Hello,

We sell building toys online and want a snap-together motorized robot kit for children from eight. It is a wheeled robot that carries a phone and films as it roams, steered from a tablet over Bluetooth. It needs a character: a head, and arms that the child can pose. We plan 30,000 kits a year at 28 euros ex works, with tooling spread over three years.

Its pieces must join the sets our customers own. Those have 7.6 mm holes with 8.4 mm mouths on a 10 mm grid, in bars 10 mm square, and cross-shaped axles 7.4 mm over arms 2 mm thick.

The phone is 140 x 70 x 8 mm, weighs 150 g and stands on its long edge, facing forward. With it aboard the robot should do 0.1 m/s on hard floors, drift no more than 200 mm over 1 m, turn round in a 900 mm hallway and notice a wall 300 mm ahead. It runs on AA cells at 4.5 V, for 4 hours at an average of 1.5 W.

To pass under low tables it may be 240 mm high, 170 mm wide and 190 mm long with its arms lowered. Without the phone it may weigh 500 g, cells included.

Children build it without tools, so no single joint may need more than 50 N. Parcels fall from 1 m, and the finished robot will be knocked off a 700 mm table; it should come apart rather than break. Most of our returns are toys that "do not work" because something was put together or plugged in wrongly. EN 71-1 and EN 62115 apply.

The maker is a toy moulder with hand-assembly benches. They have no plastic welder, and their mouldings vary by about 0.05 mm unless the mould is corrected by hand.

Kind regards

**Design reasoning**

**What the phone, the hallway and the table ask for**

Robot and phone may weigh 0.65 kg at the limit. I expect 0.43 + 0.15 = 0.58 kg, or 5.7 N. Rolling drag of a tenth of that, on wheels of 21 mm radius, needs 0.57 N x 21 mm = 0.012 N m. The hard cases are a child holding the wheels still, a fall from the table, and a phone whose weight sits ahead of the drive axle.

**Driving straight without measuring speed**

Two motors, one per wheel, would steer without a steering mechanism. But cheap brushed motors can differ by 10 %. On a 90 mm track that gives a circle of 90 / 0.1 = 900 mm radius, or about 500 mm of drift in 1 m. Encoders would cure it, at a cost the price does not favour.

So one motor drives both wheels through a solid 100 mm cross axle, and a second motor turns a tail truck. The price is that the driven wheels must slip in a bend.

The wheels are 40-tooth, module 1 gears, 42 mm outside. The left one meshes with a 20-tooth gear on the motor, so wheel and last reduction are one piece. The axle turns directly in the holes of two side frames. Ball bearings would add cost for 76 rpm.

**Torque at the wheels**

The drive unit has three stages, 28:8, 20:8 and 30:8, and the wheel adds 2:1, so 65.6:1 in all. A size 130 motor at 5000 rpm gives 76 rpm, which is 0.168 m/s. Its 3.5 mN m at stall becomes 3.5 x 65.6 x 0.9^4 = 0.15 N m. A third of that, 0.05 N m, is four times the drag.

**A truck that can find its own middle**

The truck turns 55 degrees each way, until a post meets a pin in the rear bar. With the kingpin 80 mm behind the axle and 15 mm of trail, the turning radius is 74 mm if nothing slips.

There is no angle sensor. The controller times the truck from stop to stop and takes half. Driven straight from its output, the truck would cross 110 degrees in about 0.2 s, too quick to halve well. Two more 2:1 stages over an upright lay shaft bring it to 120 degrees/s and 0.9 s. They also raise the torque: 2.2 mN m x 157.5 x 0.9^5 = 0.2 N m.

The motor stands upright in a case with 25 mm of inner height. A size 130 needs 32 mm with shaft and tail, so this one is a size 030.

The kingpin hangs from a lengthwise rod, 50 mm behind its last pin. Even with all 5.7 N on the tail, 285 N mm over about 31 mm³ at a hole is 9 MPa. Even tripled at the hole's edge, 27 MPa is under the 40 MPa or so at which ABS yields.

**A phone ahead of the axle**

The phone stands on the front bar. Two uprights hold it in front, and the drive unit and deck behind. The slot is 10 mm deep for an 8 mm phone. Its weight lies 20 mm ahead of the axle, or 26 mm if it leans 12 degrees in the slot, and then pulls with 1.5 N x 26 mm = 39 N mm. The head hangs ahead too. Whether the cells and the tail's motor and truck outweigh both has to be worked out from their masses. Two front posts end 1.2 mm above the floor, 20 mm ahead of the axle, and catch a forward tip.

**Cells, head and arms under 240 mm**

Three AA cells in series give 4.5 V. Their box is 50 mm wide and would just fill the gap between the side frames, but the 50 mm drive unit needs that place next to its wheel. So the box becomes the chest, above the deck on a post and the steering unit. It carries neck and shoulders there, and the cells come out once the head is swung up, but it raises the centre of gravity.

The neck is a parallelogram of four rods, 60 mm between pins. Upright, it would put the ear tips at 241 mm. Folded forward to 30 degrees it gives 211 mm.

The head holds two 16 mm ultrasonic transducers. Infrared would be cheaper but reads dark furniture poorly. The arms have no motor. Each sits 0.035 mm tight on a tube and should stay where the child puts it; whether it still does once the plastic has crept is to be tested.

**Joints for small hands and a moulder's tolerance**

Screws would need tools and would not let go in a fall. Pins and pegs pressed into the holes can let go. A full round fit is too stiff, so each bears on three narrow lands with 0.12 mm of relief between. Pegs are 0.06 mm tight and long pins 0.05 mm.

A normal spread of 0.05 mm would use up nearly all of that, so the lands are lapped in the mould after sampling. I estimate 20 to 40 N per joint.

**47 moulds, and what they share**

At 30,000 kits, with 34 long pins in each, injection moulding is the only sensible process for the plastic. Rods and frames are ABS, parted at mid-thickness, and cored between the holes to save mass and avoid sink marks. Pins, axles and kit gears are acetal, which slides well.

Both motor units use the same pinion and the same two compound gears. Nylon and acetal alternate inside the units, so no gear there runs on its own material; the kit gears outside run acetal on acetal. White and grey rods share moulds.

Without a welder, the drive unit snaps shut, and steering unit, box and head take two screws each. The cell contacts are stamped from 0.3 mm spring steel and heat-staked.

Motors, steel gear pins, screws, O-ring tyres, transducers, sockets, leads and the pin lever are bought.

**Three leads and no wrong socket**

No lead touches the truck or the wheels. The coiled drive lead climbs the right side, the steering lead rises behind the left shoulder, and the head's four-core lead loops to the middle socket. Each leaves its case through a strain-relief grommet. The drive plug has a flat, the sensor plug a deep keyway and the steering plug two shallow ones at a right angle. So each goes in one way round and only into its own socket; any other stops it with an overlap of 0.6 mm or more. Two motor plugs alike could be swapped.

**From box to floor**

The factory closes the motor units, battery box and head. The child joins the side frames round the drive unit, adds bars, wheels, spine and lay shaft, then the truck, deck and braces. Chest, head and arms follow, and the leads come last. The battery cover slides off by thumb. Everything the child pressed together pulls apart again.

**Check against the brief**

- Height, width, length: met, 211 x 147 x 162 mm against 240 x 170 x 190 mm. Length grows to 172 mm at full steering; raised arms reach 232 mm.
- Mass: 430 g by estimate, to be weighed.
- Phone: met only with the arms hanging or raised; reaching forward, they cross its ends. Is that acceptable, or should they be shorter? It cannot stand on its short edge under the head.
- Speed: met by calculation against 0.1 m/s, 0.168 m/s at 4.5 V and still 0.15 m/s at 3 V. Under load it falls faster than the cells' voltage, so the motor reaches 5000 rpm at a third of its stall torque, or 7500 rpm free: at 3 V, 5000 rpm less 7500 x 0.012/0.15 = 600 rpm for the drag gives 0.168 x 4400/5000 = 0.15 m/s. One of 3200 rpm, or 4800 rpm free, would do 0.168 x (3200 - 380)/5000 = 0.09 m/s there. The faster one draws more current, so the four hours must be tested with it. Acetal teeth grip polished floors poorly; if they slip there, the wheels need a rubber tread beside the teeth.
- Drift: to be tested; it depends on the timed middle and on gear play. 200 mm allows an error of 2 degrees at the truck, or 0.02 s of timing; if that can't be held, it needs an angle sensor.
- Turning: to be tested. A phone that leans forward unloads the tail, and the solid axle then widens the turn well beyond 74 mm, so the tail's load must be known first.
- Wall at 300 mm: to be tested.
- Bluetooth: not shown; radio, firmware and tablet app aren't in the model yet.
- Supply: met, 4.5 V. Four hours: to be tested; 1.5 W at a mean 3.6 V takes 1.7 Ah, near what alkaline cells give.
- Kit interfaces: met in size (7.6 mm holes, 8.4 mm mouths, 7.4 x 2 mm axles), except in the battery box and at the five end holes in the front of the head frame. They run into cross holes and are 7 mm deep, but half a long pin is 7.5 mm, so it would hold the next piece 0.5 mm off. Their mouths also come within 0.2 mm of those of the cross holes. They carry nothing here and must go before the mould is cut. The side frames and five-hole rods have no such end holes. The box's two front holes, 5 mm deep, would hold a long pin's piece 2.5 mm off and must go too. Grip in sets already sold is to be tested.
- No tools: met for the child's build; a pin stuck in a single hole may need a flat lever to prise it out, so one must be packed with each kit; the parts list lacks it. 50 N per joint: to be tested for one peg, missed for two at once (2 x 40 = 80 N). The building guide shows how to rock on frames that take several pegs or pins at once, but the lands of both must also be half as long, for 10 to 20 N each and 2 x 20 = 40 N a pair; whether that still holds has to be tried.
- Parcel drop, table fall, EN 62115 and the rest of EN 71-1: to be tested. EN 71-1 is missed at the open kit gears, which can nip fingers and hair with up to 0.2 N m / 20 mm = 10 N. They need snap-on guards, and moulds for them; how these clear the wheel, the swinging truck and the deck has to be worked out. The model that follows has neither the guards nor the shorter lands, and both hold up its release.
- Wrong assembly: met for the leads, since each plug fits only its own socket; for the pieces, to be tested with children; missed for the cells, which fit either way round, so the tray needs polarity marks.
- 28 euros: not costed; pieces, labour and moulds, spread over 90,000 kits, must be priced. Gears as wheels, shared gears, plain bearings and no encoders serve it; 47 moulds weigh against it.

Other trade-offs: the front posts will drag on carpet, and there is no stop button, though the controller is to stop the motors when the radio link is lost. The lands must hold about 0.015 mm, which needs care at every mould repair.

design.py (build123d, millimetres) builds the pieces and their assembly, and ends with product, the parts list, where each made piece names the folder of its shop programs. Its other words: bodies: what moves as one, the first standing still; joins: how the copies of a body hold; joints: a tree, each at 0 in the pose drawn; flexible: thin and springy; stops: copies that meet at the end of a range; couples: gears, screws, belts and cables; rolls: how it runs on the floor; cables: drawn only; order: each copy with the way it comes from, and how far; show: about six seconds of the product at work; set: formed after fitting; along: threaded on before the wire is fixed; yearly: how many are made in a year; spec: the ratings, loads, sizes and flows of such a product; drives: what moves each axis; tools: tool points with their payload. Part 1 of 3:

FILE: design.py
"""Camera-carrier robot, built from a snap-together kit on a 10 mm grid. It faces -y; its left is +x."""

from functools import cache
from math import acos, atan2, copysign, cos, degrees, dist, hypot, radians, sin, sqrt, tan

from build123d import *


# ---------------------------------------------------------------- sizes of the kit system
PITCH = 10
HALF = PITCH / 2
BAR, BAR_R = 9.9, 0.4  # width of a rod at its parting line, and the blend on its corners
DRAFT, PIN_DRAFT, SHUT_DRAFT = 1, 0.6, 3.5
BORE = 7.6  # every pin hole of the system
MOUTH, MOUTH_DEEP = 8.4, 0.7
SOCKET_DEEP, SHORT_SOCKET, CROSSING_DEEP = 8.4, 7.8, 7  # end holes; the last runs into a cross hole
# A pin or peg bears on three narrow lands, between which its wall and the hole's can bend. It goes in and out with 20 to 40 N,
# so the longer the grip, the less tight it is; the lands are lapped in the mould until a sample grips so.
PEG, PIN, TUBE_D = BORE + 0.06, BORE + 0.05, BORE + 0.035
LOBE_RELIEF, LOBE_SHIFT = 0.12, 0.36  # depth and offset of the arcs between the lands
PEG_BORE, PEG_LONG = 5.2, 4.8
LEAD_IN, PIN_LEAD = 0.4, 0.6
LAND, FIT_DRAFT = 2.8, 2  # a fit is straight for this length from the parting, and drafted beyond
FLANGE = 8.2
GATE_FLAT = 3.75  # keeps the gate's scar on a flange clear of the hole's mouth
ANCHOR_LONG, SHORT_LONG = 15, 9.6
GRIP_FLAT, GRIP_LONG = 3.5, 7  # flats for the pin lever
JOINT_D, JOINT_END, JOINT_SLIT, JOINT_ROOT = 7.45, 9.95, 2.8, 2
JOINT_LIP, JOINT_LIP_AT = 0.28, 9.2  # height and foot of a lip; it clicks in with 25 N and out with 35 N
SHAFT_PIN_TAIL, TAIL_LAND, TAIL_TIGHT, TAIL_PLAY = 7, 1.5, 0.05, 0.04
POCKET = [(-1.4, 3.75), (0, 1.95), (1.4, 3.75)]  # corings between two holes
WEB, RIB, CHANNEL_RIM, CHANNEL_END = 1.6, 1.1, 1.2, 13.4
FLAT_THICK = 5
PLATE, CONVERTER_PEG = 1.5, 7.5
TUBE_LONG, TUBE_HEAD = 30, 5.6
SHORT_TUBE = 25
CROSS_SPAN, CROSS_ARM = 7.4, 2.0  # axle section
CROSS_TIGHT, CROSS_LAND = 0.02, 3.6  # a gear slides onto its axle with 35 N
AXLE_LONG, LAY_LONG = 100, 65
MOTOR_SHAFT_LONG = 35  # 10 of it lie in the drive unit's socket
GATE_NOTCH = 0.4  # in its end, keeps the gate's scar off the socket's floor
COLLAR_D, COLLAR_LONG, SHAFT_COLLAR = 9.2, 4.7, 1.2  # leave 1 mm of side play

# kit gears: module 1, teeth bevelled on both faces
MODULE, SMALL_TEETH, MEDIUM_TEETH, BACKLASH = 1, 20, 40, 0.2
GEAR_WIDE, GEAR_LAND = 9.5, 3
MEDIUM_FACE, MEDIUM_RIM, SMALL_FACE, HUB_CORE = 15.4, 13.4, 6.8, 5.3
GEAR_HOLE, GEAR_BOSS = 4, 6.4
GEAR_HOLES = [(12, 0), (0, 10), (-8, 0), (0, -10)]  # holes A, B, C, B
WHEEL_R = MODULE * (MEDIUM_TEETH + 2) / 2
MESH = MODULE * (SMALL_TEETH + MEDIUM_TEETH) / 2

# tail wheel, on an O-ring 18.5 x 3
TYRE_BORE, TYRE_CORD, TYRE_STRETCH = 18.5, 3, 0.7
TYRE_R = TYRE_BORE / 2 + TYRE_CORD
PULLEY_D, PULLEY_WIDE, PULLEY_HUB = TYRE_BORE + TYRE_CORD, 4.3, 2.7
STUB_D, STUB_BARB, STUB_PLAY = 4, 0.3, 0.2
STUB_SLIT, STUB_ROOT, STUB_ROOM = 1.2, -2.6, 5.6  # the stub's fingers stand in a slot across the peg, and bend over 6 mm

# bent leg: places along, across and outward from the shoulder
ELBOW, HAND = (-41, -29, 13), (-90, -1, 23.5)
ELBOW_D, BEAM_DEEP, BEAM_WIDE, BEAM_FLANGE, GUSSET = 13, 11, 9.6, 1.5, 14.5
BEAM_WEB = 2.6

# diagonal connector
EAR_LONG, EAR_STEP, EAR_WIDE, EAR_HOLE = 40, 15, 9.6, (17.5, 5)
EAR_FRONT = [(0, 0.1), (8, 0.1), (13, -6.5), (15, -6.5), (34, EAR_STEP + 0.1), (EAR_LONG, EAR_STEP + 0.1)]
EAR_BACK = [(0, BAR), (9, BAR), (35, EAR_STEP + BAR), (EAR_LONG, EAR_STEP + BAR)]

# ---------------------------------------------------------------- sizes of the motor units
# gear trains
FINE, FINE_SHIFT, FINE_BACKLASH = 0.5, 0.4, 0.1
PINION_TEETH, FIRST_TEETH, SECOND_TEETH, DRIVE_TEETH, STEER_TEETH = 8, 28, 20, 30, 36
FACE, PINION_LONG, OUTPUT_FACE, END_PLAY = 2.5, 3, 3, 0.3
FIRST_LONG, SECOND_LONG = 5.7, 6.2
GATE_ROOM = 0.6  # beside a face that carries a gate's scar
SECOND_AT, OUTPUT_AT = FACE + GATE_ROOM, FIRST_LONG + END_PLAY  # along the train, from the first wheel's outer face
GEAR_PIN, GEAR_PIN_LONG, GEAR_BORE, PIN_SEAT, PIN_BOSS = 1.5, 12, 1.6, 1.5, 3.8
KNURL_LONG, KNURL_HIGH, KNURL_RIBS = 5.2, 0.06, 10  # on a gear pin in its boss, and on a motor's shaft in its pinion
MOTOR_SHAFT_D, PINION_BORE, BARREL = 2, 1.96, 10.8
JOURNAL, JOURNAL_BORE = 9.4, 9.52  # in the drive unit both widen inward by PIN_DRAFT, so the play is the same all along
DRIVE_SOCKET, STEER_SOCKET = 10.4, 13.4  # each a little deeper than its motor shaft goes in
BOSS_RIB = 1  # ties the boss of each second gear's pin to the walls
CAN_130 = dict(d=20, flats=15, long=25, nose=(6, 1.6), tail=(10, 2), shaft=5.4, core=12.8)
CAN_030 = dict(d=15.5, flats=12, long=18.6, nose=(5, 1), tail=(5, 1), shaft=5.1, core=10)
SCREW_PILOT, SCREW_CLEAR, SCREW_WELL, SCREW_BOSS, SCREW_LONG = 1.75, 2.5, 4.7, 4.6, 9.5  # ST 2.2 x 9.5
WALL = 1.3
LEAD_D, LEAD_HOLE = 3, 5
BUSH_D, BUSH_LONG, BUSH_GROOVE, BUSH_BARB, BUSH_NOSE = 7, 3, 1.7, 6.2, 3  # strain relief of each lead

# drive unit: axis along x
DRIVE_HALF, DRIVE_FLAT = 24.9, 14.95
DRIVE_RIDGES = [(14.8, 8.9), (13.7, 9.9), (13.6, 11.9), (12.1, 12.1), (11.9, 13.6), (9.9, 13.7), (8.9, DRIVE_FLAT)]
DRIVE_ROOM, DRIVE_CORNER = 13.75, 8.45
DRIVE_SEAM, DRIVE_TONGUE, CAP_TONGUE, DRIVE_BEVEL = -11, -14.5, -5, 3
CATCH_AT, CATCH_WIDE, CATCH_IN, CATCH_OUT = 0.5, 5, 12.4, 13.5
CARRIER_AT, CARRIER_THICK = 3.4, 1.6
DRIVE_TRAIN = CARRIER_AT + CARRIER_THICK + GATE_ROOM
DRIVE_SLEEVE = DRIVE_TRAIN + OUTPUT_AT + OUTPUT_FACE + END_PLAY
DRIVE_CAN = (-3.1, 0)  # y and z
DRIVE_LEAD = (8.6, 0)

# steering unit: output along z
STEER_X, STEER_Y, STEER_Z, STEER_R = (-34.4, 14.4), 14.4, 14, 3.5
STEER_LIFT, STEER_COLLAR = 2, 13  # the unit stands on a collar round its output
STEER_PEGS = [(PITCH, 0), (-PITCH, 0), (0, PITCH), (0, -PITCH), (-3 * PITCH, 0)]
STEER_CAN, STEER_TRAIN = (-24.5, 0), 11.8
STEER_SCREWS, STEER_SCREW_AT = [(-29.3, -9.3), (-8, 9.3)], 11.9
SEAT_RIB, SEAT_DEEP, SEAT_PLAY = 1.2, 4, 0.03  # ribs of the lid round the top of the motor
SEAT_FLAT, SEAT_ROUND = 2.5, 3.2  # how far from the motor's middle they meet its flat and its round sides
STEER_TAB, STEER_DOWEL, STEER_LEAD = 6.5, 11.3, -27.5

# ---------------------------------------------------------------- sizes of the battery box
BOX_WIDE, BOX_HIGH, BOX_FRONT, BOX_REAR, BOX_R = 49.9, 20, -44, 41, 5
BOX_SEAM, BOX_WALL, COVER_END = 5, 1.2, 18.5
CELL_D, CELL_LONG, CELL_PITCH, CELL_Z = 14.3, 50.3, 14.8, 1.2  # IEC LR6
BAY_HALF, BAY_FRONT, BAY_REAR, BAY_FLOOR = 22.3, -38, 16.8, -6.1
CELL_Y = (BAY_FRONT + BAY_REAR) / 2
TRAY_UNDER = BAY_FLOOR - BOX_WALL
LUG_X, LUG_WIDE, TONGUE_WIDE = 18, 4.4, 4
TAB_WIDE, TAB_LOW, TAB_TOP, FRONT_SOCKET = 4.6, -8.8, -7.6, 5
SOCKET_PITCH, SOCKET_Y, SOCKET_D, SOCKET_HIGH = 15, 24.8, 9, 10
PLUG_NOSE, PLUG_D, PLUG_NECK = 7, 10, 7.4
KEY_FLAT, KEY_RIB, KEY_WIDE = 2.7, 1.8, 1.6  # from the axis to the drive plug's flat and the floors of the steering plug's keyways, and to the floor of the sensor plug's
STEER_KEYS = (0, 90)  # where the steering plug's two keyways lie
BOX_SCREWS = [(6.5, 35.3), (-18.5, 35.3)]
BOARD_THICK = 1.2
MAIN_BOARD, MAIN_Y, MAIN_Z = (45.6, 20.4), 29, -4.6
# cell contacts
STRIP, STRIP_R, LEAF_WIDE, LEAF_LEAN, LEAF_BACK, LEAF_TIP, LEAF_FREE = 0.3, 1.2, 5, 5, 42, 2.5, 7  # 1.4 to 3.3 N on cells of 49.2 to 50.5 mm
FOOT_LONG, FOOT_NECK, FOOT_EDGE, STUD_D, STUD_HOLE, STUD_AT = 10, 3.5, 1, 1.8, 2, 6.8
STAKE_D, STAKE_TOP, STAKE_HIGH = 3.6, 2.8, 0.8  # head of a heat-staked stud

# ---------------------------------------------------------------- sizes of the head
EYE_X, EYE_MOUTH, EYE_D, EYE_DEEP = 13.5, 19.4, 14, 4
FACE_ROWS = [(0, 15.9), (-10, 15.2), (-14, 12.6)]  # y and radius of the two lobes; the rear shell stands proud at the seam
BACK_ROWS = [(0, 16.2), (29, 13), (31, 11.4)]
CREASE_R, BROW_R, EYE_R = 1.5, 1, 0.6  # blends at the middle row, the end row and the mouth of an eye
CHANNEL_HALF, CHANNEL_FLOOR, HEAD_WALL = 10.5, 15.2, 1.5
PANEL_HALF, PANEL_Y, PANEL_DEEP = 9, (-8, -1.5), 0.15  # sunk into the forehead
BEAK = [(-9.5, 12.5, -14.9, 0.6, -3.5), (-20, 6.5, -14.2, 5, -13.2)]  # y, half width and z of the bottom, then of the top
TRANSDUCER_D, TRANSDUCER_LONG, MESH_PITCH, MESH_WIRE = 16, 12, 1.1, 0.3
CONE_D, CONE_FOOT, CONE_HIGH = 7.4, -7, 2.6
HEAD_BOARD, HEAD_BOARD_R, HEAD_BOARD_Y = (46, 22), 5, 2.8
HEAD_SCREWS = [(0, 5.6), (0, -5.6)]
HEAD_PILOT = [(12.9, -11.5), (13.4, -11.5), (14.5, -9.5), (15.4, 0), (14.6, 0), (14.35, 2), (13.2, 2)]  # radius and y of the lips that locate the rear shell
HEAD_SEAT = (0, -22.5, 21.4)  # the seam's middle, from the middle of the head frame
HEAD_LEAD = 8  # x of the lead's hole

# ---------------------------------------------------------------- the build
AXLE_Y, AXLE_Z = -10, WHEEL_R
KING_Y = 70
LAY_Y = KING_Y - MESH
SIDE_X, WHEEL_X = 30, 45
WHEEL_TURN = 27  # a tooth stands on the floor
DECK_Z = AXLE_Z + 6 * PITCH
BOX_Y, BOX_Z = 20, DECK_Z + 55
SHOULDER_Y = BOX_Y + 2 * PITCH
LEFT_ARM_TURN, RIGHT_ARM_TURN = 24, 10
ARM_STOPS = (-8, 296)  # the root of the arm meets the neck's front link
NECK_TURN, HEAD_DROOP, EAR_SPLAY = 30.5, 5, 30
STEER_RANGE = 55  # a post of the truck meets one of two pins in the rear bar

X, Y, Z = Vector(1, 0, 0), Vector(0, 1, 0), Vector(0, 0, 1)
SIDES = (1, -1)  # left, right


def polar(radius, angle):
    return radius * cos(radians(angle)), radius * sin(radians(angle))


def crossing(a, from_a, b, from_b, side=1):
    """The point at these distances from a and b, on the left (1) or right (-1) of the line from a to b."""
    span = dist(a, b)
    turn = degrees(atan2(b[1] - a[1], b[0] - a[0]) + side * acos((from_a**2 + span**2 - from_b**2) / (2 * from_a * span)))
    return tuple(p + q for p, q in zip(a, polar(from_a, turn)))


def centres(teeth):
    """Centre distance of a fine wheel from its pinion."""
    return FINE * (teeth + PINION_TEETH) / 2


DRIVE_SECOND = polar(centres(DRIVE_TEETH), 45)
DRIVE_FIRST = crossing(DRIVE_CAN, centres(FIRST_TEETH), DRIVE_SECOND, centres(SECOND_TEETH), -1)
STEER_FIRST = (STEER_CAN[0] + centres(FIRST_TEETH), STEER_CAN[1])
STEER_SECOND = crossing(STEER_FIRST, centres(SECOND_TEETH), (0, 0), centres(STEER_TEETH), -1)


# ================================================================ features that the pieces share
def place(x, y, z, along=X, up=Z):
    """Where a piece lies: its origin, and the ways of its own x and z."""
    return Plane((x, y, z), x_dir=along, z_dir=up).location


def facing(x, y, z, way):
    """A place whose z points that way."""
    return place(x, y, z, Y if abs(way.X) > 0.9 else X, way)


def row(count):
    return [PITCH * (k - (count - 1) / 2) for k in range(count)]


def turned(*outline):
    """A solid of revolution about z from (radius, z) corners."""
    with BuildPart() as part:
        with BuildSketch(Plane.XZ):
            Polygon(*outline, align=None)
        revolve()
    return part.part


def polygon(*corners):
    """A face through these corners, looking up whichever way they run."""
    area = sum(a[0] * b[1] - b[0] * a[1] for a, b in zip(corners, corners[1:] + corners[:1]))
    return Face(Wire.make_polygon(corners if area > 0 else corners[::-1]))


def oblong(x0, x1, y0, y1, radius=0):
    with BuildSketch() as sketch, Locations(((x0 + x1) / 2, (y0 + y1) / 2)):
        RectangleRounded(abs(x1 - x0), abs(y1 - y0), radius) if radius else Rectangle(abs(x1 - x0), abs(y1 - y0))
    return sketch.face()


def stadium(span, wide):
    with BuildSketch() as sketch:
        SlotCenterToCenter(span, wide)
    return sketch.face()


def prism(outline, start, end, draft=DRAFT):
    """The outline drawn along z from start to end, narrowing by the draft."""
    with BuildPart() as part:
        extrude(outline, abs(end - start), taper=draft)
        if end < start:
            mirror(about=Plane.XY, mode=Mode.REPLACE)
    return Pos(0, 0, start) * part.part


def slab(outline, half=HALF, draft=DRAFT):
    """The outline drawn both ways from the parting plane z = 0."""
    with BuildPart() as part:
        extrude(outline, half, taper=draft)
        mirror(about=Plane.XY)
    return part.part


def post(d, start, end, draft=DRAFT):
    """A round boss or core pin along z, d across at its end and wider at its start."""
    return turned((0, start), (d / 2 + abs(end - start) * tan(radians(draft)), start), (d / 2, end), (0, end))


def block(x0, x1, y0, y1, z0, z1):
    return Solid.make_box(abs(x1 - x0), abs(y1 - y0), abs(z1 - z0), Plane((min(x0, x1), min(y0, y1), min(z0, z1))))


def put(feature, *places, mode=Mode.ADD):
    """Adds a feature to the piece in hand, once at each place."""
    with Locations(*(places or [Location()])):
        add(feature, mode=mode)


def cut(feature, *places):
    put(feature, *places, mode=Mode.SUBTRACT)


def relief(long):
    return long * tan(radians(FIT_DRAFT))


@cache
def pin_hole(thick=PITCH, mouth=MOUTH_DEEP):
    """A through hole with a wider mouth at each end."""
    step = thick / 2 - mouth
    bore = [(BORE / 2 + relief(step - LAND), step), (BORE / 2, LAND)] if step > LAND else [(BORE / 2, step)]
    half = [(0, thick / 2 + 0.6), (MOUTH / 2, thick / 2 + 0.6), (MOUTH / 2 - 0.03, step), *bore]
    return turned(*half, *[(r, -z) for r, z in half[::-1]])


@cache
def socket(deep=SOCKET_DEEP, mouth=MOUTH_DEEP, out=0.1):
    """A blind pin hole in the face z = 0."""
    land = LAND - HALF
    return turned((0, out), (MOUTH / 2, out), (MOUTH / 2, 0.05), (MOUTH / 2 - 0.03, -mouth), (BORE / 2 + relief(-land - mouth), -mouth), (BORE / 2, land), (BORE / 2, -deep), (0, -deep))


def lobes(d, start, end, draft=0):
    """What is cut from a round fit to leave its three lands, one of them on +x."""
    a, b, c = [Pos(polar(LOBE_SHIFT, turn)) * post(d + 2 * (LOBE_SHIFT - LOBE_RELIEF), start, end, draft) for turn in range(0, 360, 120)]
    return post(d + 2, start, end, 0) - (a & b & c)


@cache
def peg(long=PEG_LONG, root=0.3):
    """A hollow peg that stands on the face z = 0."""
    tip = long - LEAD_IN
    top = min(tip, PEG_LONG - LEAD_IN)
    foot = PEG / 2 + relief(top - LAND + root)
    end = PEG / 2 - relief(tip - top) / 2
    nose = [(end, tip)] if tip > top else []
    with BuildPart() as part:
        add(turned((0, -root), (foot, -root), (PEG / 2, top - LAND), (PEG / 2, top), *nose, (end - LEAD_IN / 2, long), (PEG_BORE / 2 + 0.1, long), (PEG_BORE / 2, 0), (0, 0)))
        cut(lobes(PEG - 2 * (long - top) * tan(radians(PIN_DRAFT)), -root, long, PIN_DRAFT))
    return part.part


def corings(places, thick=PITCH):
    """Three-cornered pockets between neighbouring holes, in both faces."""
    pocket = prism(polygon(*POCKET), thick / 2 + 0.1, WEB / 2, 1)
    cut(pocket, *[Location(p) * Rot(flip, 0, turn) for p in places for flip in (0, 180) for turn in (0, 180)])


def cross(span=CROSS_SPAN, arm=CROSS_ARM):
    """The section of an axle."""
    with BuildSketch() as sketch:
        with PolarLocations(0, 2, angular_range=180):
            Rectangle(span + 1, arm)
        Circle(span / 2, mode=Mode.INTERSECT)
    return sketch.face()


def cross_hole(*stations):
    """A hole for an axle; each station is a z and the play there."""
    with BuildPart() as part:
        loft([Pos(0, 0, z) * cross(CROSS_SPAN + play, CROSS_ARM + play) for z, play in stations], ruled=True)
    return part.part


def cross_bore():
    """A gear's bore: it grips an axle by flanks and tips in its middle, and is drafted from there."""
    land = CROSS_LAND / 2
    play = 2 * (HALF - land) * tan(radians(DRAFT)) - CROSS_TIGHT
    return cross_hole((-HALF, play), (-land, -CROSS_TIGHT), (land, -CROSS_TIGHT), (HALF, play))


def cross_socket(mouth, floor):
    """A blind bore for a motor shaft: a lead-in, a barely drafted guide that keeps the shaft in line, and a grip at the floor."""
    out = copysign(1, mouth - floor)
    land, guide = floor + out * LAND, mouth - out * LEAD_IN
    play = 2 * abs(guide - land) * tan(radians(0.55)) - CROSS_TIGHT
    return cross_hole((mouth, play + LEAD_IN), (guide, play), (land, -CROSS_TIGHT), (floor, -CROSS_TIGHT))


def pilot_hole(mouth, floor):
    """A cored hole in which a screw forms its thread."""
    return post(SCREW_PILOT + 0.1 - 2 * abs(mouth - floor) * tan(radians(PIN_DRAFT)), mouth, floor, PIN_DRAFT)


def teeth(module, count, shift=0.0, backlash=BACKLASH, addendum=1.0):
    """Outline of a 20 degree involute gear with a tooth on +x."""
    pitch, pressure = module * count / 2, radians(20)
    base, tip, root = pitch * cos(pressure), pitch + module * (addendum + shift), pitch - module * (1.25 - shift)
    thick = module * (radians(90) + 2 * shift * tan(pressure)) - backlash / 2

    def half(r):
        roll = acos(min(base / r, 1))
        return degrees(thick / (2 * pitch) + tan(pressure) - pressure - tan(roll) + roll)

    low = base if base > root + 0.1 * module else root
    with BuildSketch() as sketch:
        with BuildLine():
            for at in (360 * k / count for k in range(count)):
                for side in SIDES:
                    ThreePointArc(*[polar(r, at + side * half(r)) for r in (low, (low + tip) / 2, tip)])
                    if low > root:
                        Line(polar(root, at + side * half(root)), polar(low, at + side * half(low)))
                ThreePointArc(*[polar(tip, at + k * half(tip)) for k in (-1, 0, 1)])
                Line(polar(root, at + half(root)), polar(root, at + 360 / count - half(root)))
        make_face()
    face = sketch.face()
    return face if face.normal_at().Z > 0 else -face


# ================================================================ pins
def barb(d, high, foot, crest, tip, tip_d):
    """A barb for a pin that is slit along y: the pin's own section drawn out along x, so that it passes the hole once the fingers close."""
    with BuildPart() as part:
        loft([Pos(0, 0, z) * stadium(2 * out, wide) for z, out, wide in ((foot, 0.01, d), (foot + high, high, d), (crest, high, d), (tip, 0.01, tip_d))], ruled=True)
    return part.part


def gate_flat(low, high):
    return block(GATE_FLAT, HALF, -HALF, HALF, low, high)


def slit(wide, root):
    """A slit along y with a round root, open toward +z."""
    return Pos(0, 0, root + wide / 2 + HALF) * Rot(0, 90, 0) * Rot(90, 0, 0) * prism(stadium(PITCH, wide), -HALF, HALF, 0)


def friction_pin(long, d, lead):
    """A hollow pin whose flange lies in the mouths of two holes."""
    end = long / 2
    half = [(0, WEB / 2), (PEG_BORE / 2 - 0.1, WEB / 2), (PEG_BORE / 2, end), (d / 2 - lead, end), (d / 2, end - lead), (d / 2, MOUTH_DEEP), (FLANGE / 2, MOUTH_DEEP)]
    with BuildPart() as part:
        add(turned(*half, *[(r, -z) for r, z in half[::-1]]))
        cut([lobes(d, side * MOUTH_DEEP, side * end) for side in SIDES])
    return part.part


@cache
def make_anchor_pin():
    with BuildPart() as part:
        add(friction_pin(ANCHOR_LONG, PIN, PIN_LEAD))
        cut(gate_flat(-MOUTH_DEEP, MOUTH_DEEP))
        cut(block(-HALF, HALF, GRIP_FLAT, HALF, -GRIP_LONG / 2, GRIP_LONG / 2), Rot(0, 0, 0), Rot(0, 0, 180))
    return part.part


@cache
def make_short_anchor_pin():
    with BuildPart() as part:
        add(friction_pin(SHORT_LONG, PEG, LEAD_IN))
        cut(gate_flat(-MOUTH_DEEP, MOUTH_DEEP))
    return part.part


@cache
def make_joint_pin():
    """A loose pin. The lips on the crowns of its fingers click into the far mouths of two holes, and their sloping backs let go again."""
    half, ends = [(0, JOINT_LIP_AT), (JOINT_D / 2, JOINT_LIP_AT), (JOINT_D / 2, 0.6), (FLANGE / 2, 0.6)], [Rot(0, 0, 0), Rot(180, 0, 0)]
    with BuildPart() as part:
        add(turned(*half, *[(r, -z) for r, z in half[::-1]]))
        put(barb(JOINT_D, JOINT_LIP, JOINT_LIP_AT, JOINT_LIP_AT + JOINT_LIP + 0.05, JOINT_END, JOINT_D), *ends)
        cut(turned((0, 0), (PEG_BORE / 2, 0), (PEG_BORE / 2 + 0.1, JOINT_END), (0, JOINT_END)), *ends)
        cut(slit(JOINT_SLIT, JOINT_ROOT), *ends)
    return part.part


@cache
def make_shaft_plug():
    """A peg below z = 0, and a split stub on which a pulley turns; the barbs lie on the crowns of its two fingers."""
    face, foot, tip = END_PLAY, END_PLAY + PULLEY_HUB + STUB_PLAY, HALF - STUB_PLAY
    end, floor = -CONVERTER_PEG, STUB_ROOT - WALL
    with BuildPart() as part:
        add(turned((0, face), (FLANGE / 2, face), (FLANGE / 2, -MOUTH_DEEP), (PIN / 2, -MOUTH_DEEP), (PIN / 2, end + PIN_LEAD), (PIN / 2 - PIN_LEAD, end),
                   (PEG_BORE / 2, end), (PEG_BORE / 2 - 0.1, floor), (0, floor)))
        cut(lobes(PIN, -MOUTH_DEEP, end))
        cut(block(-STUB_ROOM / 2, STUB_ROOM / 2, -HALF, HALF, STUB_ROOT, face))
        add(post(STUB_D, STUB_ROOT, foot, 0))
        add(barb(STUB_D, STUB_BARB, foot, foot + 2 * STUB_BARB, tip, STUB_D - 0.3))
        cut(slit(STUB_SLIT, STUB_ROOT))
        cut(gate_flat(-MOUTH_DEEP, face))
    return part.part


@cache
def make_shaft_pin():
    """A headed peg that fills a rod's hole, with a tail for the pin holes of a gear."""
    tail, slip, end = (GEAR_HOLE + TAIL_TIGHT) / 2, (GEAR_HOLE - TAIL_PLAY) / 2, -PITCH - SHAFT_PIN_TAIL
    with BuildPart() as part:
        add(turned((0, -PITCH + 2), (PEG_BORE / 2 - 0.1, -PITCH + 2), (PEG_BORE / 2, 0), (FLANGE / 2, 0), (FLANGE / 2, -MOUTH_DEEP), (PIN / 2, -MOUTH_DEEP),
                   (PIN / 2, -PITCH + 2 * LEAD_IN), (PIN / 2 - LEAD_IN, -PITCH + LEAD_IN), (tail, -PITCH + LEAD_IN), (tail, -PITCH - TAIL_LAND),
                   (slip, -PITCH - TAIL_LAND - PIN_LEAD), (slip, end + LEAD_IN), (slip - LEAD_IN, end), (0, end)))
        cut(lobes(PIN, -MOUTH_DEEP, LEAD_IN - PITCH))
        cut(lobes(2 * tail, LEAD_IN - PITCH, end))
        cut(post(1.6, -PITCH + 2, end + 2))
        cut(gate_flat(-MOUTH_DEEP, 0))
    return part.part


@cache
def make_tube():
    """The shoulder's pivot. Its outer end is a little thicker and keeps the arm on."""
    end, bore, head = TUBE_LONG / 2, PEG_BORE / 2, TUBE_LONG / 2 - TUBE_HEAD
    with BuildPart() as part:
        add(turned((bore, 0), (bore + 0.2, end), (FLANGE / 2 - 0.2, end), (FLANGE / 2, end - 0.2), (FLANGE / 2, head), (TUBE_D / 2, head), (TUBE_D / 2, LEAD_IN - end), (TUBE_D / 2 - 0.2, -end), (bore + 0.2, -end)))
        cut(lobes(TUBE_D, head, -end))
    return part.part


@cache
def make_short_tube():
    """A plain tube; two carry the trailing arms and a third ties them together."""
    end = SHORT_TUBE / 2
    half = [(PEG_BORE / 2 + 0.1, end), (PIN / 2 - 0.2, end), (PIN / 2, end - LEAD_IN)]
    with BuildPart() as part:
        add(turned((PEG_BORE / 2, 0), *half, *[(r, -z) for r, z in half[::-1]]))
        cut(lobes(PIN, -end, end))
    return part.part


# ================================================================ rods and frames: along x, holes along z
def bar_outline(count):
    end = (count * PITCH - (PITCH - BAR)) / 2
    return oblong(-end, end, -BAR / 2, BAR / 2, BAR_R)


def plain_rod(count, rounded=False, thick=PITCH):
    with BuildPart() as part:
        add(slab(stadium((count - 1) * PITCH, BAR) if rounded else bar_outline(count), thick / 2))
        cut(pin_hole(thick), *[(x, 0) for x in row(count)])
        corings([Pos(x, 0) for x in row(count - 1)], thick)
    return part.part


def end_of(count, side, y=0):
    """The end face of a rod or frame, looking outward."""
    return facing(side * count * HALF, y, 0, X * side)


@cache
def make_rounded_rod_3():
    return plain_rod(3, rounded=True)


@cache
def make_rounded_rod_7():
    return plain_rod(7, rounded=True)


@cache
def make_flat_rod_7():
    return plain_rod(7, rounded=True, thick=FLAT_THICK)


@cache
def make_rod_5():
    return plain_rod(5)


@cache
def make_rod_11():
    return plain_rod(11)


def channel(x0, x1, rings, barrels):
    """A coring in one face that leaves the rings of the holes along z, and the barrels of the others, standing."""
    with BuildPart() as part:
        add(prism(oblong(x0, x1, CHANNEL_RIM - BAR / 2, BAR / 2 - CHANNEL_RIM), HALF + 0.1, WEB / 2, 1))
        cut(post(BAR - 0.1, 0, HALF + 1, 1.2 * DRAFT), *[(x, 0) for x in rings])
        add(barrels, mode=Mode.SUBTRACT)
    return part.part


def barrel(x, way, long=PITCH):
    return facing(x, 0, 0, way) * post(BORE + 2.15, -long / 2, long / 2, 0)


@cache
def make_cross_rod_3():
    """A hole across the middle and one in each end. One face is plain, the other cored."""
    with BuildPart() as part:
        add(slab(bar_outline(3)))
        cut(channel(-CHANNEL_END, CHANNEL_END, [0], [barrel(0, X, 3 * PITCH)]), Rot(180, 0, 0))
        cut(pin_hole())
        cut(socket(), *[end_of(3, side) for side in SIDES])
    return part.part


@cache
def make_dual_rod_3():
    """An end hole, two holes at right angles and an end peg. The back is cored."""
    with BuildPart() as part:
        add(slab(bar_outline(3)))
        cut(channel(-CHANNEL_END, CHANNEL_END, [0], [barrel(-PITCH, X, 14), barrel(PITCH, Y)]), Rot(180, 0, 0))
        cut(pin_hole(), Pos(0, 0), facing(PITCH, 0, 0, Y))
        cut(socket(), end_of(3, -1))
        put(peg(), end_of(3, 1))
    return part.part


def dual_rod(last_hole, at):
    """Holes along z and along y in turn, a last hole of either kind, and an end peg."""
    standing = [*[barrel(side * PITCH, Y) for side in SIDES], Pos(1 - 2 * PITCH, 0) * post(BAR - 0.1, 0, HALF + 1, 1.2 * DRAFT)]
    with BuildPart() as part:
        add(slab(bar_outline(5)))
        cut(channel(-2 * PITCH, 2 * PITCH, row(5)[::2], standing), Rot(0, 0, 0), Rot(180, 0, 0))
        cut(pin_hole(), (0, 0), (2 * PITCH, 0), *[facing(side * PITCH, 0, 0, Y) for side in SIDES])
        cut(last_hole, at)
        put(peg(), end_of(5, 1))
    return part.part


@cache
def make_dual_rod_5_b():
    return dual_rod(socket(SHORT_SOCKET), end_of(5, -1))


@cache
def make_dual_rod_5_c():
    return dual_rod(pin_hole(), (-2 * PITCH, 0))


def frame(count, open_corners):
    """A frame count holes long and five wide, with two pegs at its +x end."""
    xs, ys = row(count), row(5)
    holes = [(x, y) for x in xs for y in ys if (x in (xs[0], xs[-1]) or abs(y) == ys[-1]) and (open_corners or (x, abs(y)) != (xs[0], ys[-1]))]
    long, wide = xs[-1] + BAR / 2, ys[-1] + BAR / 2
    with BuildPart() as part:
        add(slab(oblong(-long, long, -wide, wide, BAR_R)))
        window = prism(oblong(BAR - long, long - BAR, BAR - wide, wide - BAR, 0.3), 0, HALF, -DRAFT)
        cut(window, Rot(0, 0, 0), Rot(180, 0, 0))
        cut(pin_hole(), *holes)
        corings([Pos(x, side * ys[-1]) for x in row(count - 1) for side in SIDES] + [Pos(x, y) * Rot(0, 0, 90) for x in (xs[0], xs[-1])[open_corners:] for y in row(4)])
        put(peg(), *[end_of(count, 1, side * ys[-1]) for side in SIDES])
        if open_corners:
            cut(socket(CROSSING_DEEP), *[end_of(count, -1, y) for y in ys])
        else:
            cut(socket(SHORT_SOCKET), *[end_of(count, -1, side * ys[-1]) for side in SIDES])
    return part.part


@cache
def make_square_frame_a():
    return frame(5, True)


@cache
def make_square_frame_b():
    return frame(5, False)


@cache
def make_short_frame():
    return frame(10, False)


# ================================================================ converters
def converter():
    """A cube at the origin, on a plate whose peg takes the rod beside it from below."""
    with BuildPart() as part:
        add(prism(bar_outline(1), -HALF, HALF))
        put(prism(bar_outline(2), -HALF, -HALF - PLATE), (HALF, 0))
        put(peg(CONVERTER_PEG), (PITCH, 0, -HALF))
    return part.part


@cache
def make_converter_x():
    with BuildPart() as part:
        add(converter())
        cut(pin_hole(), facing(0, 0, 0, Y))
    return part.part


@cache
def make_converter_y():
    with BuildPart() as part:
        add(converter())
        cut(socket(), end_of(1, -1))
    return part.part


@cache
def make_two_to_one_converter():
    with BuildPart() as part:
        add(prism(stadium(PITCH, BAR), 0, -PLATE))
        put(peg(), *[(x, 0) for x in row(2)], Pos(0, 0, -PLATE) * Rot(180, 0, 0))
    return part.part


# ================================================================ arms and ears
def arm_stations():
    """The leg's middle line. It is level at each boss and climbs outward between them."""
    def across(x):
        a, b = ((0, 0, 0), ELBOW) if x > ELBOW[0] else (ELBOW, HAND)
        return a[1] + (b[1] - a[1]) * (x - a[0]) / (b[0] - a[0])

    clear = ELBOW_D / 2 + 0.5
    steps = [(-1.5, 0), (-HALF - 0.5, 0), (ELBOW[0] + clear, ELBOW[2]), (ELBOW[0], ELBOW[2]), (ELBOW[0] - clear, ELBOW[2]), (HAND[0] + HALF + 0.5, HAND[2]), (HAND[0] + 1.5, HAND[2])]
    return [(x, across(x), z) for x, z in steps]


@cache
def make_left_arm():
    """The kit's bent leg: an I-beam with a knee, and a three-hole end at shoulder and hand."""
    deep, wide, lean = BEAM_DEEP / 2, BEAM_WIDE / 2, 0.1
    quarter = [(deep - lean, wide), (deep - BEAM_FLANGE, wide), (deep - BEAM_FLANGE - lean, BEAM_WEB / 2)]
    half = [(deep, 0), *quarter, *[(-u, v) for u, v in quarter[::-1]]]
    beam, line = half + [(-u, -v) for u, v in half], arm_stations()
    ends = [Pos(0, 0, 0) * Rot(0, 0, 90), Pos(HAND) * Rot(0, 0, 90)]
    knee = [(line[1], line[2], 0.72), (line[2], line[3], 0), (line[3], line[4], 0), (line[4], line[5], 0), (line[4], line[5], 0.2)]
    knee = [Vector(a) + (Vector(b) - Vector(a)) * share for a, b, share in knee]
    knee.insert(2, Vector(line[3]))
    with BuildPart() as part:
        loft([Plane(p, x_dir=Y, z_dir=X) * polygon(*beam) for p in line], ruled=True)
        top = ELBOW[1] + GUSSET
        loft([Plane((p.X, 0, p.Z), x_dir=Y, z_dir=X) * polygon((p.Y, -0.7), (top - lean, -0.6), (top, 0), (top - lean, 0.6), (p.Y, 0.7)) for p in knee[:2] + knee[3:]], ruled=True)
        put(slab(stadium(2 * PITCH, BAR), draft=1.5 * DRAFT), *ends)
        put(turned((0, -HALF - 0.5), (ELBOW_D / 2 - 0.1, -HALF - 0.5), (ELBOW_D / 2, 0), (ELBOW_D / 2 - 0.1, HALF + 0.5), (0, HALF + 0.5)), ELBOW)
        cut(pin_hole(), *[end * Pos(x, 0) for end in ends for x in row(3)])
        cut(pin_hole(PITCH + 1), ELBOW)
        corings([end * Pos(x, 0) for end in ends for x in row(2)])
    return part.part


@cache
def make_right_arm():
    with BuildPart() as part:
        add(make_left_arm())
        mirror(about=Plane.XY, mode=Mode.REPLACE)
    return part.part


EAR_EYES = [facing(0, HALF, 0, Y), facing(EAR_LONG, EAR_STEP + HALF, 0, Y)]


@cache
def make_diagonal_connector():
    """Two offset eyes along y, joined by a gabled I-section with a hole across it."""
    outline = polygon(*EAR_FRONT, *EAR_BACK[::-1])
    with BuildSketch() as recess:
        offset(outline, -RIB, kind=Kind.INTERSECTION)
    with BuildPart() as part:
        add(slab(outline, EAR_WIDE / 2))
        pocket = prism(recess.face(), EAR_WIDE / 2 + 0.1, WEB / 2)
        cut([pocket, pocket.mirror(Plane.XY)])
        put(post(BAR, -HALF, HALF, 0), *EAR_EYES)
        put(turned((0, -EAR_WIDE / 2), (BAR / 2 - 0.1, -EAR_WIDE / 2), (BAR / 2, 0), (BAR / 2 - 0.1, EAR_WIDE / 2), (0, EAR_WIDE / 2)), EAR_HOLE)
        cut(pin_hole(), *EAR_EYES)
        cut(pin_hole(EAR_WIDE), EAR_HOLE)
    return part.part


# ================================================================ axles, gears and wheels: along z
def axle(long):
    """A cross axle from z = 0 downward, with a lead-in at each end."""
    r = CROSS_SPAN / 2
    with BuildPart() as part:
        add(prism(cross(CROSS_SPAN + 1), 0, -long, 0))
        add(turned((0, 0), (r - 0.6, 0), (r, -0.6), (r, 0.6 - long), (r - 0.6, -long), (0, -long)), mode=Mode.INTERSECT)
    return part.part


@cache
def make_axle_100():
    with BuildPart() as part:
        add(axle(AXLE_LONG))
        put(post(COLLAR_D, 0, -SHAFT_COLLAR, 0), (0, 0, -GEAR_WIDE), (0, 0, SHAFT_COLLAR - GEAR_WIDE - COLLAR_LONG))
    return part.part


@cache
def make_spacer():
    """Stands between the right wheel and its frame."""
    with BuildPart() as part:
        add(post(BAR, 0, COLLAR_LONG))
        cut(post(BORE, COLLAR_LONG, 0))
    return part.part


@cache
def make_axle_65():
    return axle(LAY_LONG)


@cache
def make_motor_shaft():
    with BuildPart() as part:
        add(axle(MOTOR_SHAFT_LONG))
        add(post(CROSS_SPAN, -GEAR_WIDE, -GEAR_WIDE - SHAFT_COLLAR, 0))
        cut(post(1.2, 0, -3))
        cut(block(-CROSS_ARM / 2, CROSS_ARM / 2, -HALF, HALF, -MOTOR_SHAFT_LONG, GATE_NOTCH - MOTOR_SHAFT_LONG))
    return part.part


def bevelled_gear(count, face_r, recess_r, hub_half):
    """Straight teeth that taper to a plain ring at each face, round a cored hub."""
    outline, half = teeth(MODULE, count), GEAR_WIDE / 2
    shrink = (face_r - 0.2) / (MODULE * (count + 2) / 2)
    with BuildPart() as part:
        extrude(outline, GEAR_LAND / 2)
        loft([Pos(0, 0, GEAR_LAND / 2) * outline, Pos(0, 0, half - 0.1) * scale(outline, shrink, mode=Mode.PRIVATE).face()], ruled=True)
        add(post(2 * face_r, 0, half))
        cut(post(2 * recess_r, half + 0.1, hub_half, 1))
        mirror(about=Plane.XY)
    return part.part


def hub_corings():
    """Four pockets in each face leave a cross-shaped sleeve round the bore."""
    side = CROSS_ARM / 2 + 1
    far = sqrt(HUB_CORE**2 - side**2)
    pocket = prism(polygon((side, side), (far, side), polar(HUB_CORE, 45), (side, far)), GEAR_WIDE / 2 + 0.1, WEB / 2, 1)
    cut(pocket, *[Rot(flip, 0, turn) for flip in (0, 180) for turn in range(0, 360, 90)])
    cut(cross_bore())


@cache
def make_small_gear():
    with BuildPart() as part:
        add(bevelled_gear(SMALL_TEETH, SMALL_FACE, HUB_CORE + 0.3, GEAR_WIDE / 2 - 0.8))
        hub_corings()
    return part.part


@cache
def make_medium_gear():
    with BuildPart() as part:
        add(bevelled_gear(MEDIUM_TEETH, MEDIUM_FACE, MEDIUM_RIM, WEB / 2))
        both = [Rot(0, 0, 0), Rot(180, 0, 0)]
        put(post(2 * HUB_CORE + 1.8, 0, GEAR_WIDE / 2 - 1), *both)
        put(post(GEAR_BOSS, 0, GEAR_WIDE / 2), *[Pos(p) * flip for p in GEAR_HOLES for flip in both])
        cut(post(GEAR_HOLE, -HALF, HALF, 0), *GEAR_HOLES)
        hub_corings()
    return part.part


@cache
def make_pulley():
    """The hub is flush with the +z face; the barb of the shaft plug lies in the other."""
    half, bore, rim = PULLEY_WIDE / 2, (STUB_D + STUB_PLAY) / 2, TYRE_BORE / 2 - 1.3
    with BuildPart() as part:
        add(turned((bore, half - PULLEY_HUB), (bore + 1.2, half - PULLEY_HUB), (bore + 1.3, -half), (4.5, -half), (4.6, -0.7), (rim, -0.7), (rim + 0.1, -half), (PULLEY_D / 2, -half),
                   (PULLEY_D / 2, half), (rim + 0.1, half), (rim, 0.7), (4.6, 0.7), (4.5, half), (bore + 0.2, half), (bore, half - 0.3)))
        Torus((TYRE_BORE + TYRE_CORD + TYRE_STRETCH) / 2, TYRE_CORD / 2, mode=Mode.SUBTRACT)
    return part.part


@cache
def make_tyre():
    with BuildPart() as part:
        Torus((TYRE_BORE + TYRE_CORD) / 2, TYRE_CORD / 2)
    return part.part


# ================================================================ what both motor units share
def pinion_outline():
    return teeth(FINE, PINION_TEETH, FINE_SHIFT, FINE_BACKLASH, 0.85)


def wheel_outline(count):
    return teeth(FINE, count, -FINE_SHIFT, FINE_BACKLASH)


@cache
def make_motor_pinion():
    with BuildPart() as part:
        extrude(pinion_outline(), PINION_LONG)
        cut(turned((0, 0), (MOTOR_SHAFT_D / 2 + 0.1, 0), (PINION_BORE / 2, 0.3), (PINION_BORE / 2, PINION_LONG), (0, PINION_LONG)))
    return part.part


def compound_gear(count, long):
    with BuildPart() as part:
        extrude(pinion_outline(), long)
        extrude(wheel_outline(count), FACE)
        cut(post(GEAR_BORE, 0, long, 0))
    return part.part


@cache
def make_first_gear():
    return compound_gear(FIRST_TEETH, FIRST_LONG)


@cache
def make_second_gear():
    return compound_gear(SECOND_TEETH, SECOND_LONG)


@cache
def make_drive_output_gear():
    """Its journal has a cross socket for the motor shaft."""
    long = DRIVE_HALF - DRIVE_TRAIN - OUTPUT_AT
    with BuildPart() as part:
        extrude(wheel_outline(DRIVE_TEETH), OUTPUT_FACE)
        add(post(JOURNAL, OUTPUT_FACE, long, PIN_DRAFT))
        chamfer(part.edges().group_by(Axis.Z)[-1], 0.2)
        cut(post(6.4, 0, long - DRIVE_SOCKET - WALL))
        cut(cross_socket(long, long - DRIVE_SOCKET))
    return part.part


@cache
def make_steering_output_gear():
    """A barrel with a journal and a cross socket at each end."""
    top, shoulder, end = STEER_TRAIN - OUTPUT_AT, STEER_Z - WALL - END_PLAY, STEER_Z - 0.1
    with BuildPart() as part:
        add(prism(wheel_outline(STEER_TEETH), top - OUTPUT_FACE, top, 0))
        for side in SIDES:
            add(post(BARREL - 0.3, top, side * shoulder, 0.7))
            add(turned((0, side * shoulder), (JOURNAL / 2 + 0.01, side * shoulder), (JOURNAL / 2 - 0.01, side * (end - LEAD_IN)), (JOURNAL / 2 - 0.2, side * end), (0, side * end)))
        for side in SIDES:
            cut(cross_socket(side * end, side * (STEER_Z - STEER_SOCKET)))
    return part.part


def can_outline(can, more=0.0):
    with BuildSketch() as sketch:
        Circle(can["d"] / 2 + more)
        Rectangle(can["flats"] + 2 * more, 2 * can["d"], mode=Mode.INTERSECT)
    return sketch.face()


def terminal(can, side):
    """The tip of a motor's terminal, on its +x flat."""
    return Vector(can["flats"] / 2 + 1.8, side * 3.5, 1.5 - can["long"])


def motor_can(can):
    """A flat-sided brushed motor; its front face is z = 0."""
    with BuildPart() as part:
        extrude(can_outline(can), -can["long"])
        add(post(can["nose"][0], 0, can["nose"][1], 0))
        add(post(can["tail"][0], -can["long"], -can["long"] - can["tail"][1], 0))
        put(block(-2, 0, -0.2, 0.2, -0.8, 0.8), *[terminal(can, side) for side in SIDES])
        cut(post(MOTOR_SHAFT_D + 0.06, can["nose"][1], -can["long"], 0))
        cut(post(can["core"] + 0.8, -1, 2 - can["long"], 0))
    return part.part


def knurl(d, start, end):
    """Straight ribs rolled up on a shaft of this diameter."""
    return prism(polygon(*[polar(d / 2 + KNURL_HIGH * (-1) ** k, 180 * k / KNURL_RIBS) for k in range(2 * KNURL_RIBS)]), start, end, 0)


def rotor(can):
    """Shaft with a knurled end, wound core and commutator."""
    plain = can["shaft"] - PINION_LONG - 0.2
    with BuildPart() as part:
        add(post(MOTOR_SHAFT_D, 0.1 - can["long"], plain, 0))
        add(knurl(MOTOR_SHAFT_D, plain, can["shaft"]))
        add(post(4, 2.2 - can["long"], -1.2, 0))
        add(post(can["core"], 8 - can["long"], -3, 0))
    return part.part


@cache
def make_drive_motor():
    return motor_can(CAN_130)


@cache
def make_steering_motor():
    return motor_can(CAN_030)


@cache
def make_drive_rotor():
    return rotor(CAN_130)


@cache
def make_steering_rotor():
    return rotor(CAN_030)


@cache
def make_capacitor():
    """A ceramic disc whose leads reach both terminals."""
    with BuildPart() as part:
        put(post(4, -0.7, 0.7, 0), facing(0, 0, 1.5, X))
        put(post(0.5, -3.3, 3.3, 0), facing(0, 0, 0, Y))
    return part.part


@cache
def make_lead_bush():
    """It follows the lead's bare ends through the hole from outside, and its barb springs open behind the wall's inner face, z = 0."""
    bore, waist, tail = LEAD_D / 2, LEAD_HOLE / 2 - 0.02, -BUSH_GROOVE - BUSH_LONG
    return turned((bore, BUSH_NOSE), (bore + 0.4, BUSH_NOSE), (BUSH_BARB / 2, 0.6), (BUSH_BARB / 2, 0), (waist, 0), (waist, -BUSH_GROOVE),
                  (BUSH_D / 2, -BUSH_GROOVE), (BUSH_D / 2, tail + BUSH_LONG / 2), (waist, tail), (bore, tail))

def boss_rib(a, b, foot, top):
    """A rib from the point a to the point b, BOSS_RIB thick at its top."""
    wide = BOSS_RIB / 2 + abs(top - foot) * tan(radians(PIN_DRAFT))
    return Pos(a) * Rot(0, 0, degrees(atan2(b[1] - a[1], b[0] - a[0]))) * prism(oblong(0, dist(a, b), -wide, wide), foot, top, PIN_DRAFT)


@cache
def make_gear_pin():
    r = GEAR_PIN / 2
    with BuildPart() as part:
        add(knurl(GEAR_PIN, 0, KNURL_LONG))
        add(turned((0, KNURL_LONG), (r, KNURL_LONG), (r, GEAR_PIN_LONG - 0.15), (r - 0.15, GEAR_PIN_LONG), (0, GEAR_PIN_LONG)))
    return part.part


@cache
def make_screw():
    with BuildPart() as part:
        add(turned((0, 1.8), (1.4, 1.8), (2.1, 1.05), (2.1, 0), (1.1, 0), (1.1, 1.75 - SCREW_LONG), (0.2, -SCREW_LONG), (0, -SCREW_LONG)))
        cut(prism(cross(2.4, 0.5), 1.8, 0.8, 0))
    return part.part


# ================================================================ drive unit: axis along x
def along_x(shape, y=0, z=0):
    return Plane.YZ * Pos(y, z) * shape


def drive_outline():
    half = [(DRIVE_FLAT, 0), *DRIVE_RIDGES, *[(-y, z) for y, z in DRIVE_RIDGES[::-1]]]
    return polygon(*half, *[(-y, -z) for y, z in half])


@cache
def drive_skin():
    """The ribbed outside of case and cap."""
    half = [(0, DRIVE_HALF), (DRIVE_FLAT + 0.4, DRIVE_HALF), (DRIVE_FLAT + 4, DRIVE_HALF - DRIVE_BEVEL)]
    with BuildPart() as part:
        extrude(drive_outline(), DRIVE_HALF, both=True)
        add(turned(*half, *[(r, -z) for r, z in half[::-1]]), mode=Mode.INTERSECT)
    return along_x(part.part)


def octagon(less=0.0):
    a, b = DRIVE_ROOM - less, DRIVE_CORNER - 0.41 * less
    half = [(a, -b), (a, b), (b, a), (-b, a)]
    return polygon(*half, *[(-y, -z) for y, z in half])


def drive_room(mouth, side):
    """The inside of the case (1) or the cap (-1), drafted from its mouth."""
    bevel, end = side * (DRIVE_HALF - DRIVE_BEVEL - 0.6), side * (DRIVE_HALF - WALL)
    less = abs(bevel - mouth) * tan(radians(0.55))
    with BuildPart() as part:
        loft([Pos(0, 0, mouth) * octagon(), Pos(0, 0, bevel) * octagon(less), Pos(0, 0, end) * octagon(less + 1.3)], ruled=True)
    return along_x(part.part)


@cache
def cap_share():
    """All that lies on the cap's side of the stepped seam."""
    tongue = polygon((DRIVE_SEAM, -8), (CAP_TONGUE, -4.6), (CAP_TONGUE, 4.6), (DRIVE_SEAM, 8))
    with BuildPart() as part:
        add(block(-30, DRIVE_SEAM, -20, 20, -20, 20))
        cut(block(DRIVE_TONGUE, DRIVE_SEAM, -HALF, HALF, -20, 20))
        add(Plane.XZ * prism(tongue, -20, 20, 0))
    return part.part


def catch_window(side, out=DRIVE_FLAT + 1):
    return block(CATCH_AT - 0.1, CATCH_AT + 2.4, side * CATCH_IN, side * out, -CATCH_WIDE / 2 - 0.2, CATCH_WIDE / 2 + 0.2)


def drive_side(x, way):
    return facing(x, way.Y * DRIVE_FLAT, way.Z * DRIVE_FLAT, way)


@cache
def make_drive_case():
    inner, sleeve = DRIVE_HALF - WALL + 0.1, DRIVE_SLEEVE
    seat = CARRIER_AT + CARRIER_THICK
    with BuildPart() as part:
        add(drive_skin())
        cut(cap_share())
        cut(drive_room(DRIVE_TONGUE, 1))
        add(along_x(post(JOURNAL_BORE + 2.6, inner, sleeve)))
        add(along_x(post(PIN_BOSS, inner, sleeve + END_PLAY), *DRIVE_SECOND))
        wall = DRIVE_ROOM + 0.2
        for to in ((wall, DRIVE_SECOND[1]), (DRIVE_SECOND[0], wall), polar(JOURNAL_BORE / 2, 45)):
            add(along_x(boss_rib(DRIVE_SECOND, to, inner, sleeve + 2 * END_PLAY)))
        for turn in (135, 225, 315):  # ribs that the motor carrier sits on
            add(along_x(Rot(0, 0, turn) * prism(oblong(13, 16.2, -0.75, 0.75), inner, seat, 0.55)))
        put(peg(), *[facing(DRIVE_HALF, *polar(PITCH, turn), X) for turn in range(0, 360, 90)])
        put(peg(), *[drive_side(x * PITCH, Z * side) for x in SIDES for side in SIDES], *[drive_side(PITCH, Y * side) for side in SIDES])
        cut(along_x(post(JOURNAL_BORE, sleeve, DRIVE_HALF, PIN_DRAFT)))
        cut(along_x(post(PIN_SEAT, sleeve, DRIVE_TRAIN + SECOND_AT + 0.1 + GEAR_PIN_LONG, 0), *DRIVE_SECOND))
        cut([catch_window(side) for side in SIDES])
    return part.part


@cache
def make_drive_cap():
    """The clear end; two barbed arms click into the case, and a ring holds the motor's tail."""
    inner, back = WALL - DRIVE_HALF, CARRIER_AT - CAN_130["long"] - 0.1
    arm = polygon((inner - 0.2, CATCH_IN - 0.25), (CATCH_AT + 2.2, CATCH_IN), (CATCH_AT + 2.2, CATCH_OUT - 0.2), (CATCH_AT + 0.4, CATCH_OUT + 0.55), (CATCH_AT, CATCH_OUT + 0.55),
                  (CATCH_AT, CATCH_OUT), (CAP_TONGUE, CATCH_OUT), (CAP_TONGUE, DRIVE_ROOM + 0.2), (inner + 2.5, DRIVE_ROOM + 0.2), (inner - 0.2, CATCH_OUT - 0.6))
    with BuildPart() as part:
        add(drive_skin())
        add(cap_share(), mode=Mode.INTERSECT)
        cut(drive_room(CAP_TONGUE, -1))
        put(prism(arm, -CATCH_WIDE / 2, CATCH_WIDE / 2, 0), Rot(0, 0, 0), Rot(180, 0, 0))
        add(along_x(post(CAN_130["tail"][0] + 2.4, inner - 0.1, back), *DRIVE_CAN))
        cut(along_x(post(CAN_130["tail"][0] + 0.1, back, inner, 0), *DRIVE_CAN))
        put(peg(), *[drive_side(-PITCH, Y * side) for side in SIDES])
        cut(along_x(post(LEAD_HOLE, -DRIVE_HALF, inner + 0.5, 0), *DRIVE_LEAD))
    return part.part


@cache
def make_motor_carrier():
    """The bulkhead between motor and gears: x and y are the unit's y and z."""
    thrust = CARRIER_THICK + GATE_ROOM - END_PLAY
    collar, pin_end = -5.4, OUTPUT_AT + GATE_ROOM + CARRIER_THICK - 0.2 - GEAR_PIN_LONG
    with BuildPart() as part:
        add(prism(octagon(0.25) & oblong(-DRIVE_ROOM, DRIVE_ROOM - GATE_ROOM - 0.2, -DRIVE_ROOM, DRIVE_ROOM), 0, CARRIER_THICK))
        put(prism(can_outline(CAN_130, 1.2), 0, collar + 2), DRIVE_CAN)
        put(post(PIN_BOSS, 0, collar), DRIVE_FIRST)
        put(post(PIN_BOSS - 0.6, CARRIER_THICK, thrust), DRIVE_FIRST)  # three pads take the thrust of the gears
        put(prism(oblong(-1.6, 1.6, 3.5, 4.7), CARRIER_THICK, thrust + SECOND_AT + 0.2), DRIVE_SECOND)
        put(post(2.4, CARRIER_THICK, thrust + OUTPUT_AT), (-1.7, -5.4))
        cut(prism(can_outline(CAN_130, 0.1), collar - 0.1, 0, 0.5), DRIVE_CAN)
        cut(post(CAN_130["nose"][0] + 0.06, 0, CARRIER_THICK, 0), DRIVE_CAN)
        cut(post(PIN_SEAT, thrust, pin_end, 0), DRIVE_FIRST)
    return part.part


# ================================================================ steering unit: split at z = 0
STEER_FLOOR = STEER_Z - WALL
STEER_CAN_TOP = CAN_030["long"] + CAN_030["tail"][1] - STEER_FLOOR
STEER_PIN_TOPS = [STEER_FLOOR + 0.1, STEER_TRAIN - SECOND_AT]
WELL_FLOOR = 1.5


def steering_room(side):
    return prism(oblong(STEER_X[0] + WALL, STEER_X[1] - WALL, WALL - STEER_Y, STEER_Y - WALL, STEER_R - WALL), 0, side * STEER_FLOOR)


def steering_lead_hole():
    return facing(STEER_LEAD, STEER_Y, 0, Y) * post(LEAD_HOLE, -2, 2, 0)


def steering_half(side):
    """A smoked shell with half a side peg, corner posts and the output's bearing."""
    with BuildPart() as part:
        add(prism(oblong(*STEER_X, -STEER_Y, STEER_Y, STEER_R), 0, side * STEER_Z))
        fillet(part.faces().sort_by(Axis.Z)[-1 if side > 0 else 0].edges(), 0.8)
        put(peg(), facing(0, -STEER_Y, 0, -Y))
        split(bisect_by=Plane.XY, keep=Keep.TOP if side > 0 else Keep.BOTTOM)
        cut(steering_room(side))
        put(post(4.2, side * (STEER_FLOOR + 0.1), 0), *[(STEER_DOWEL, k * STEER_DOWEL) for k in SIDES])
        cut(post(JOURNAL_BORE, 0, side * STEER_Z, 0))
        cut(steering_lead_hole())
    return part.part


def steering_tab(side):
    return block(STEER_TAB - 2.2, STEER_TAB + 2.2, side * (STEER_Y - WALL), side * (STEER_Y - 0.05), 0, 1.8)


def steering_notch(side):
    return block(STEER_TAB - 2.3, STEER_TAB + 2.3, side * (STEER_Y - WALL - 0.2), side * (STEER_Y + 0.1), 0, 1.9)
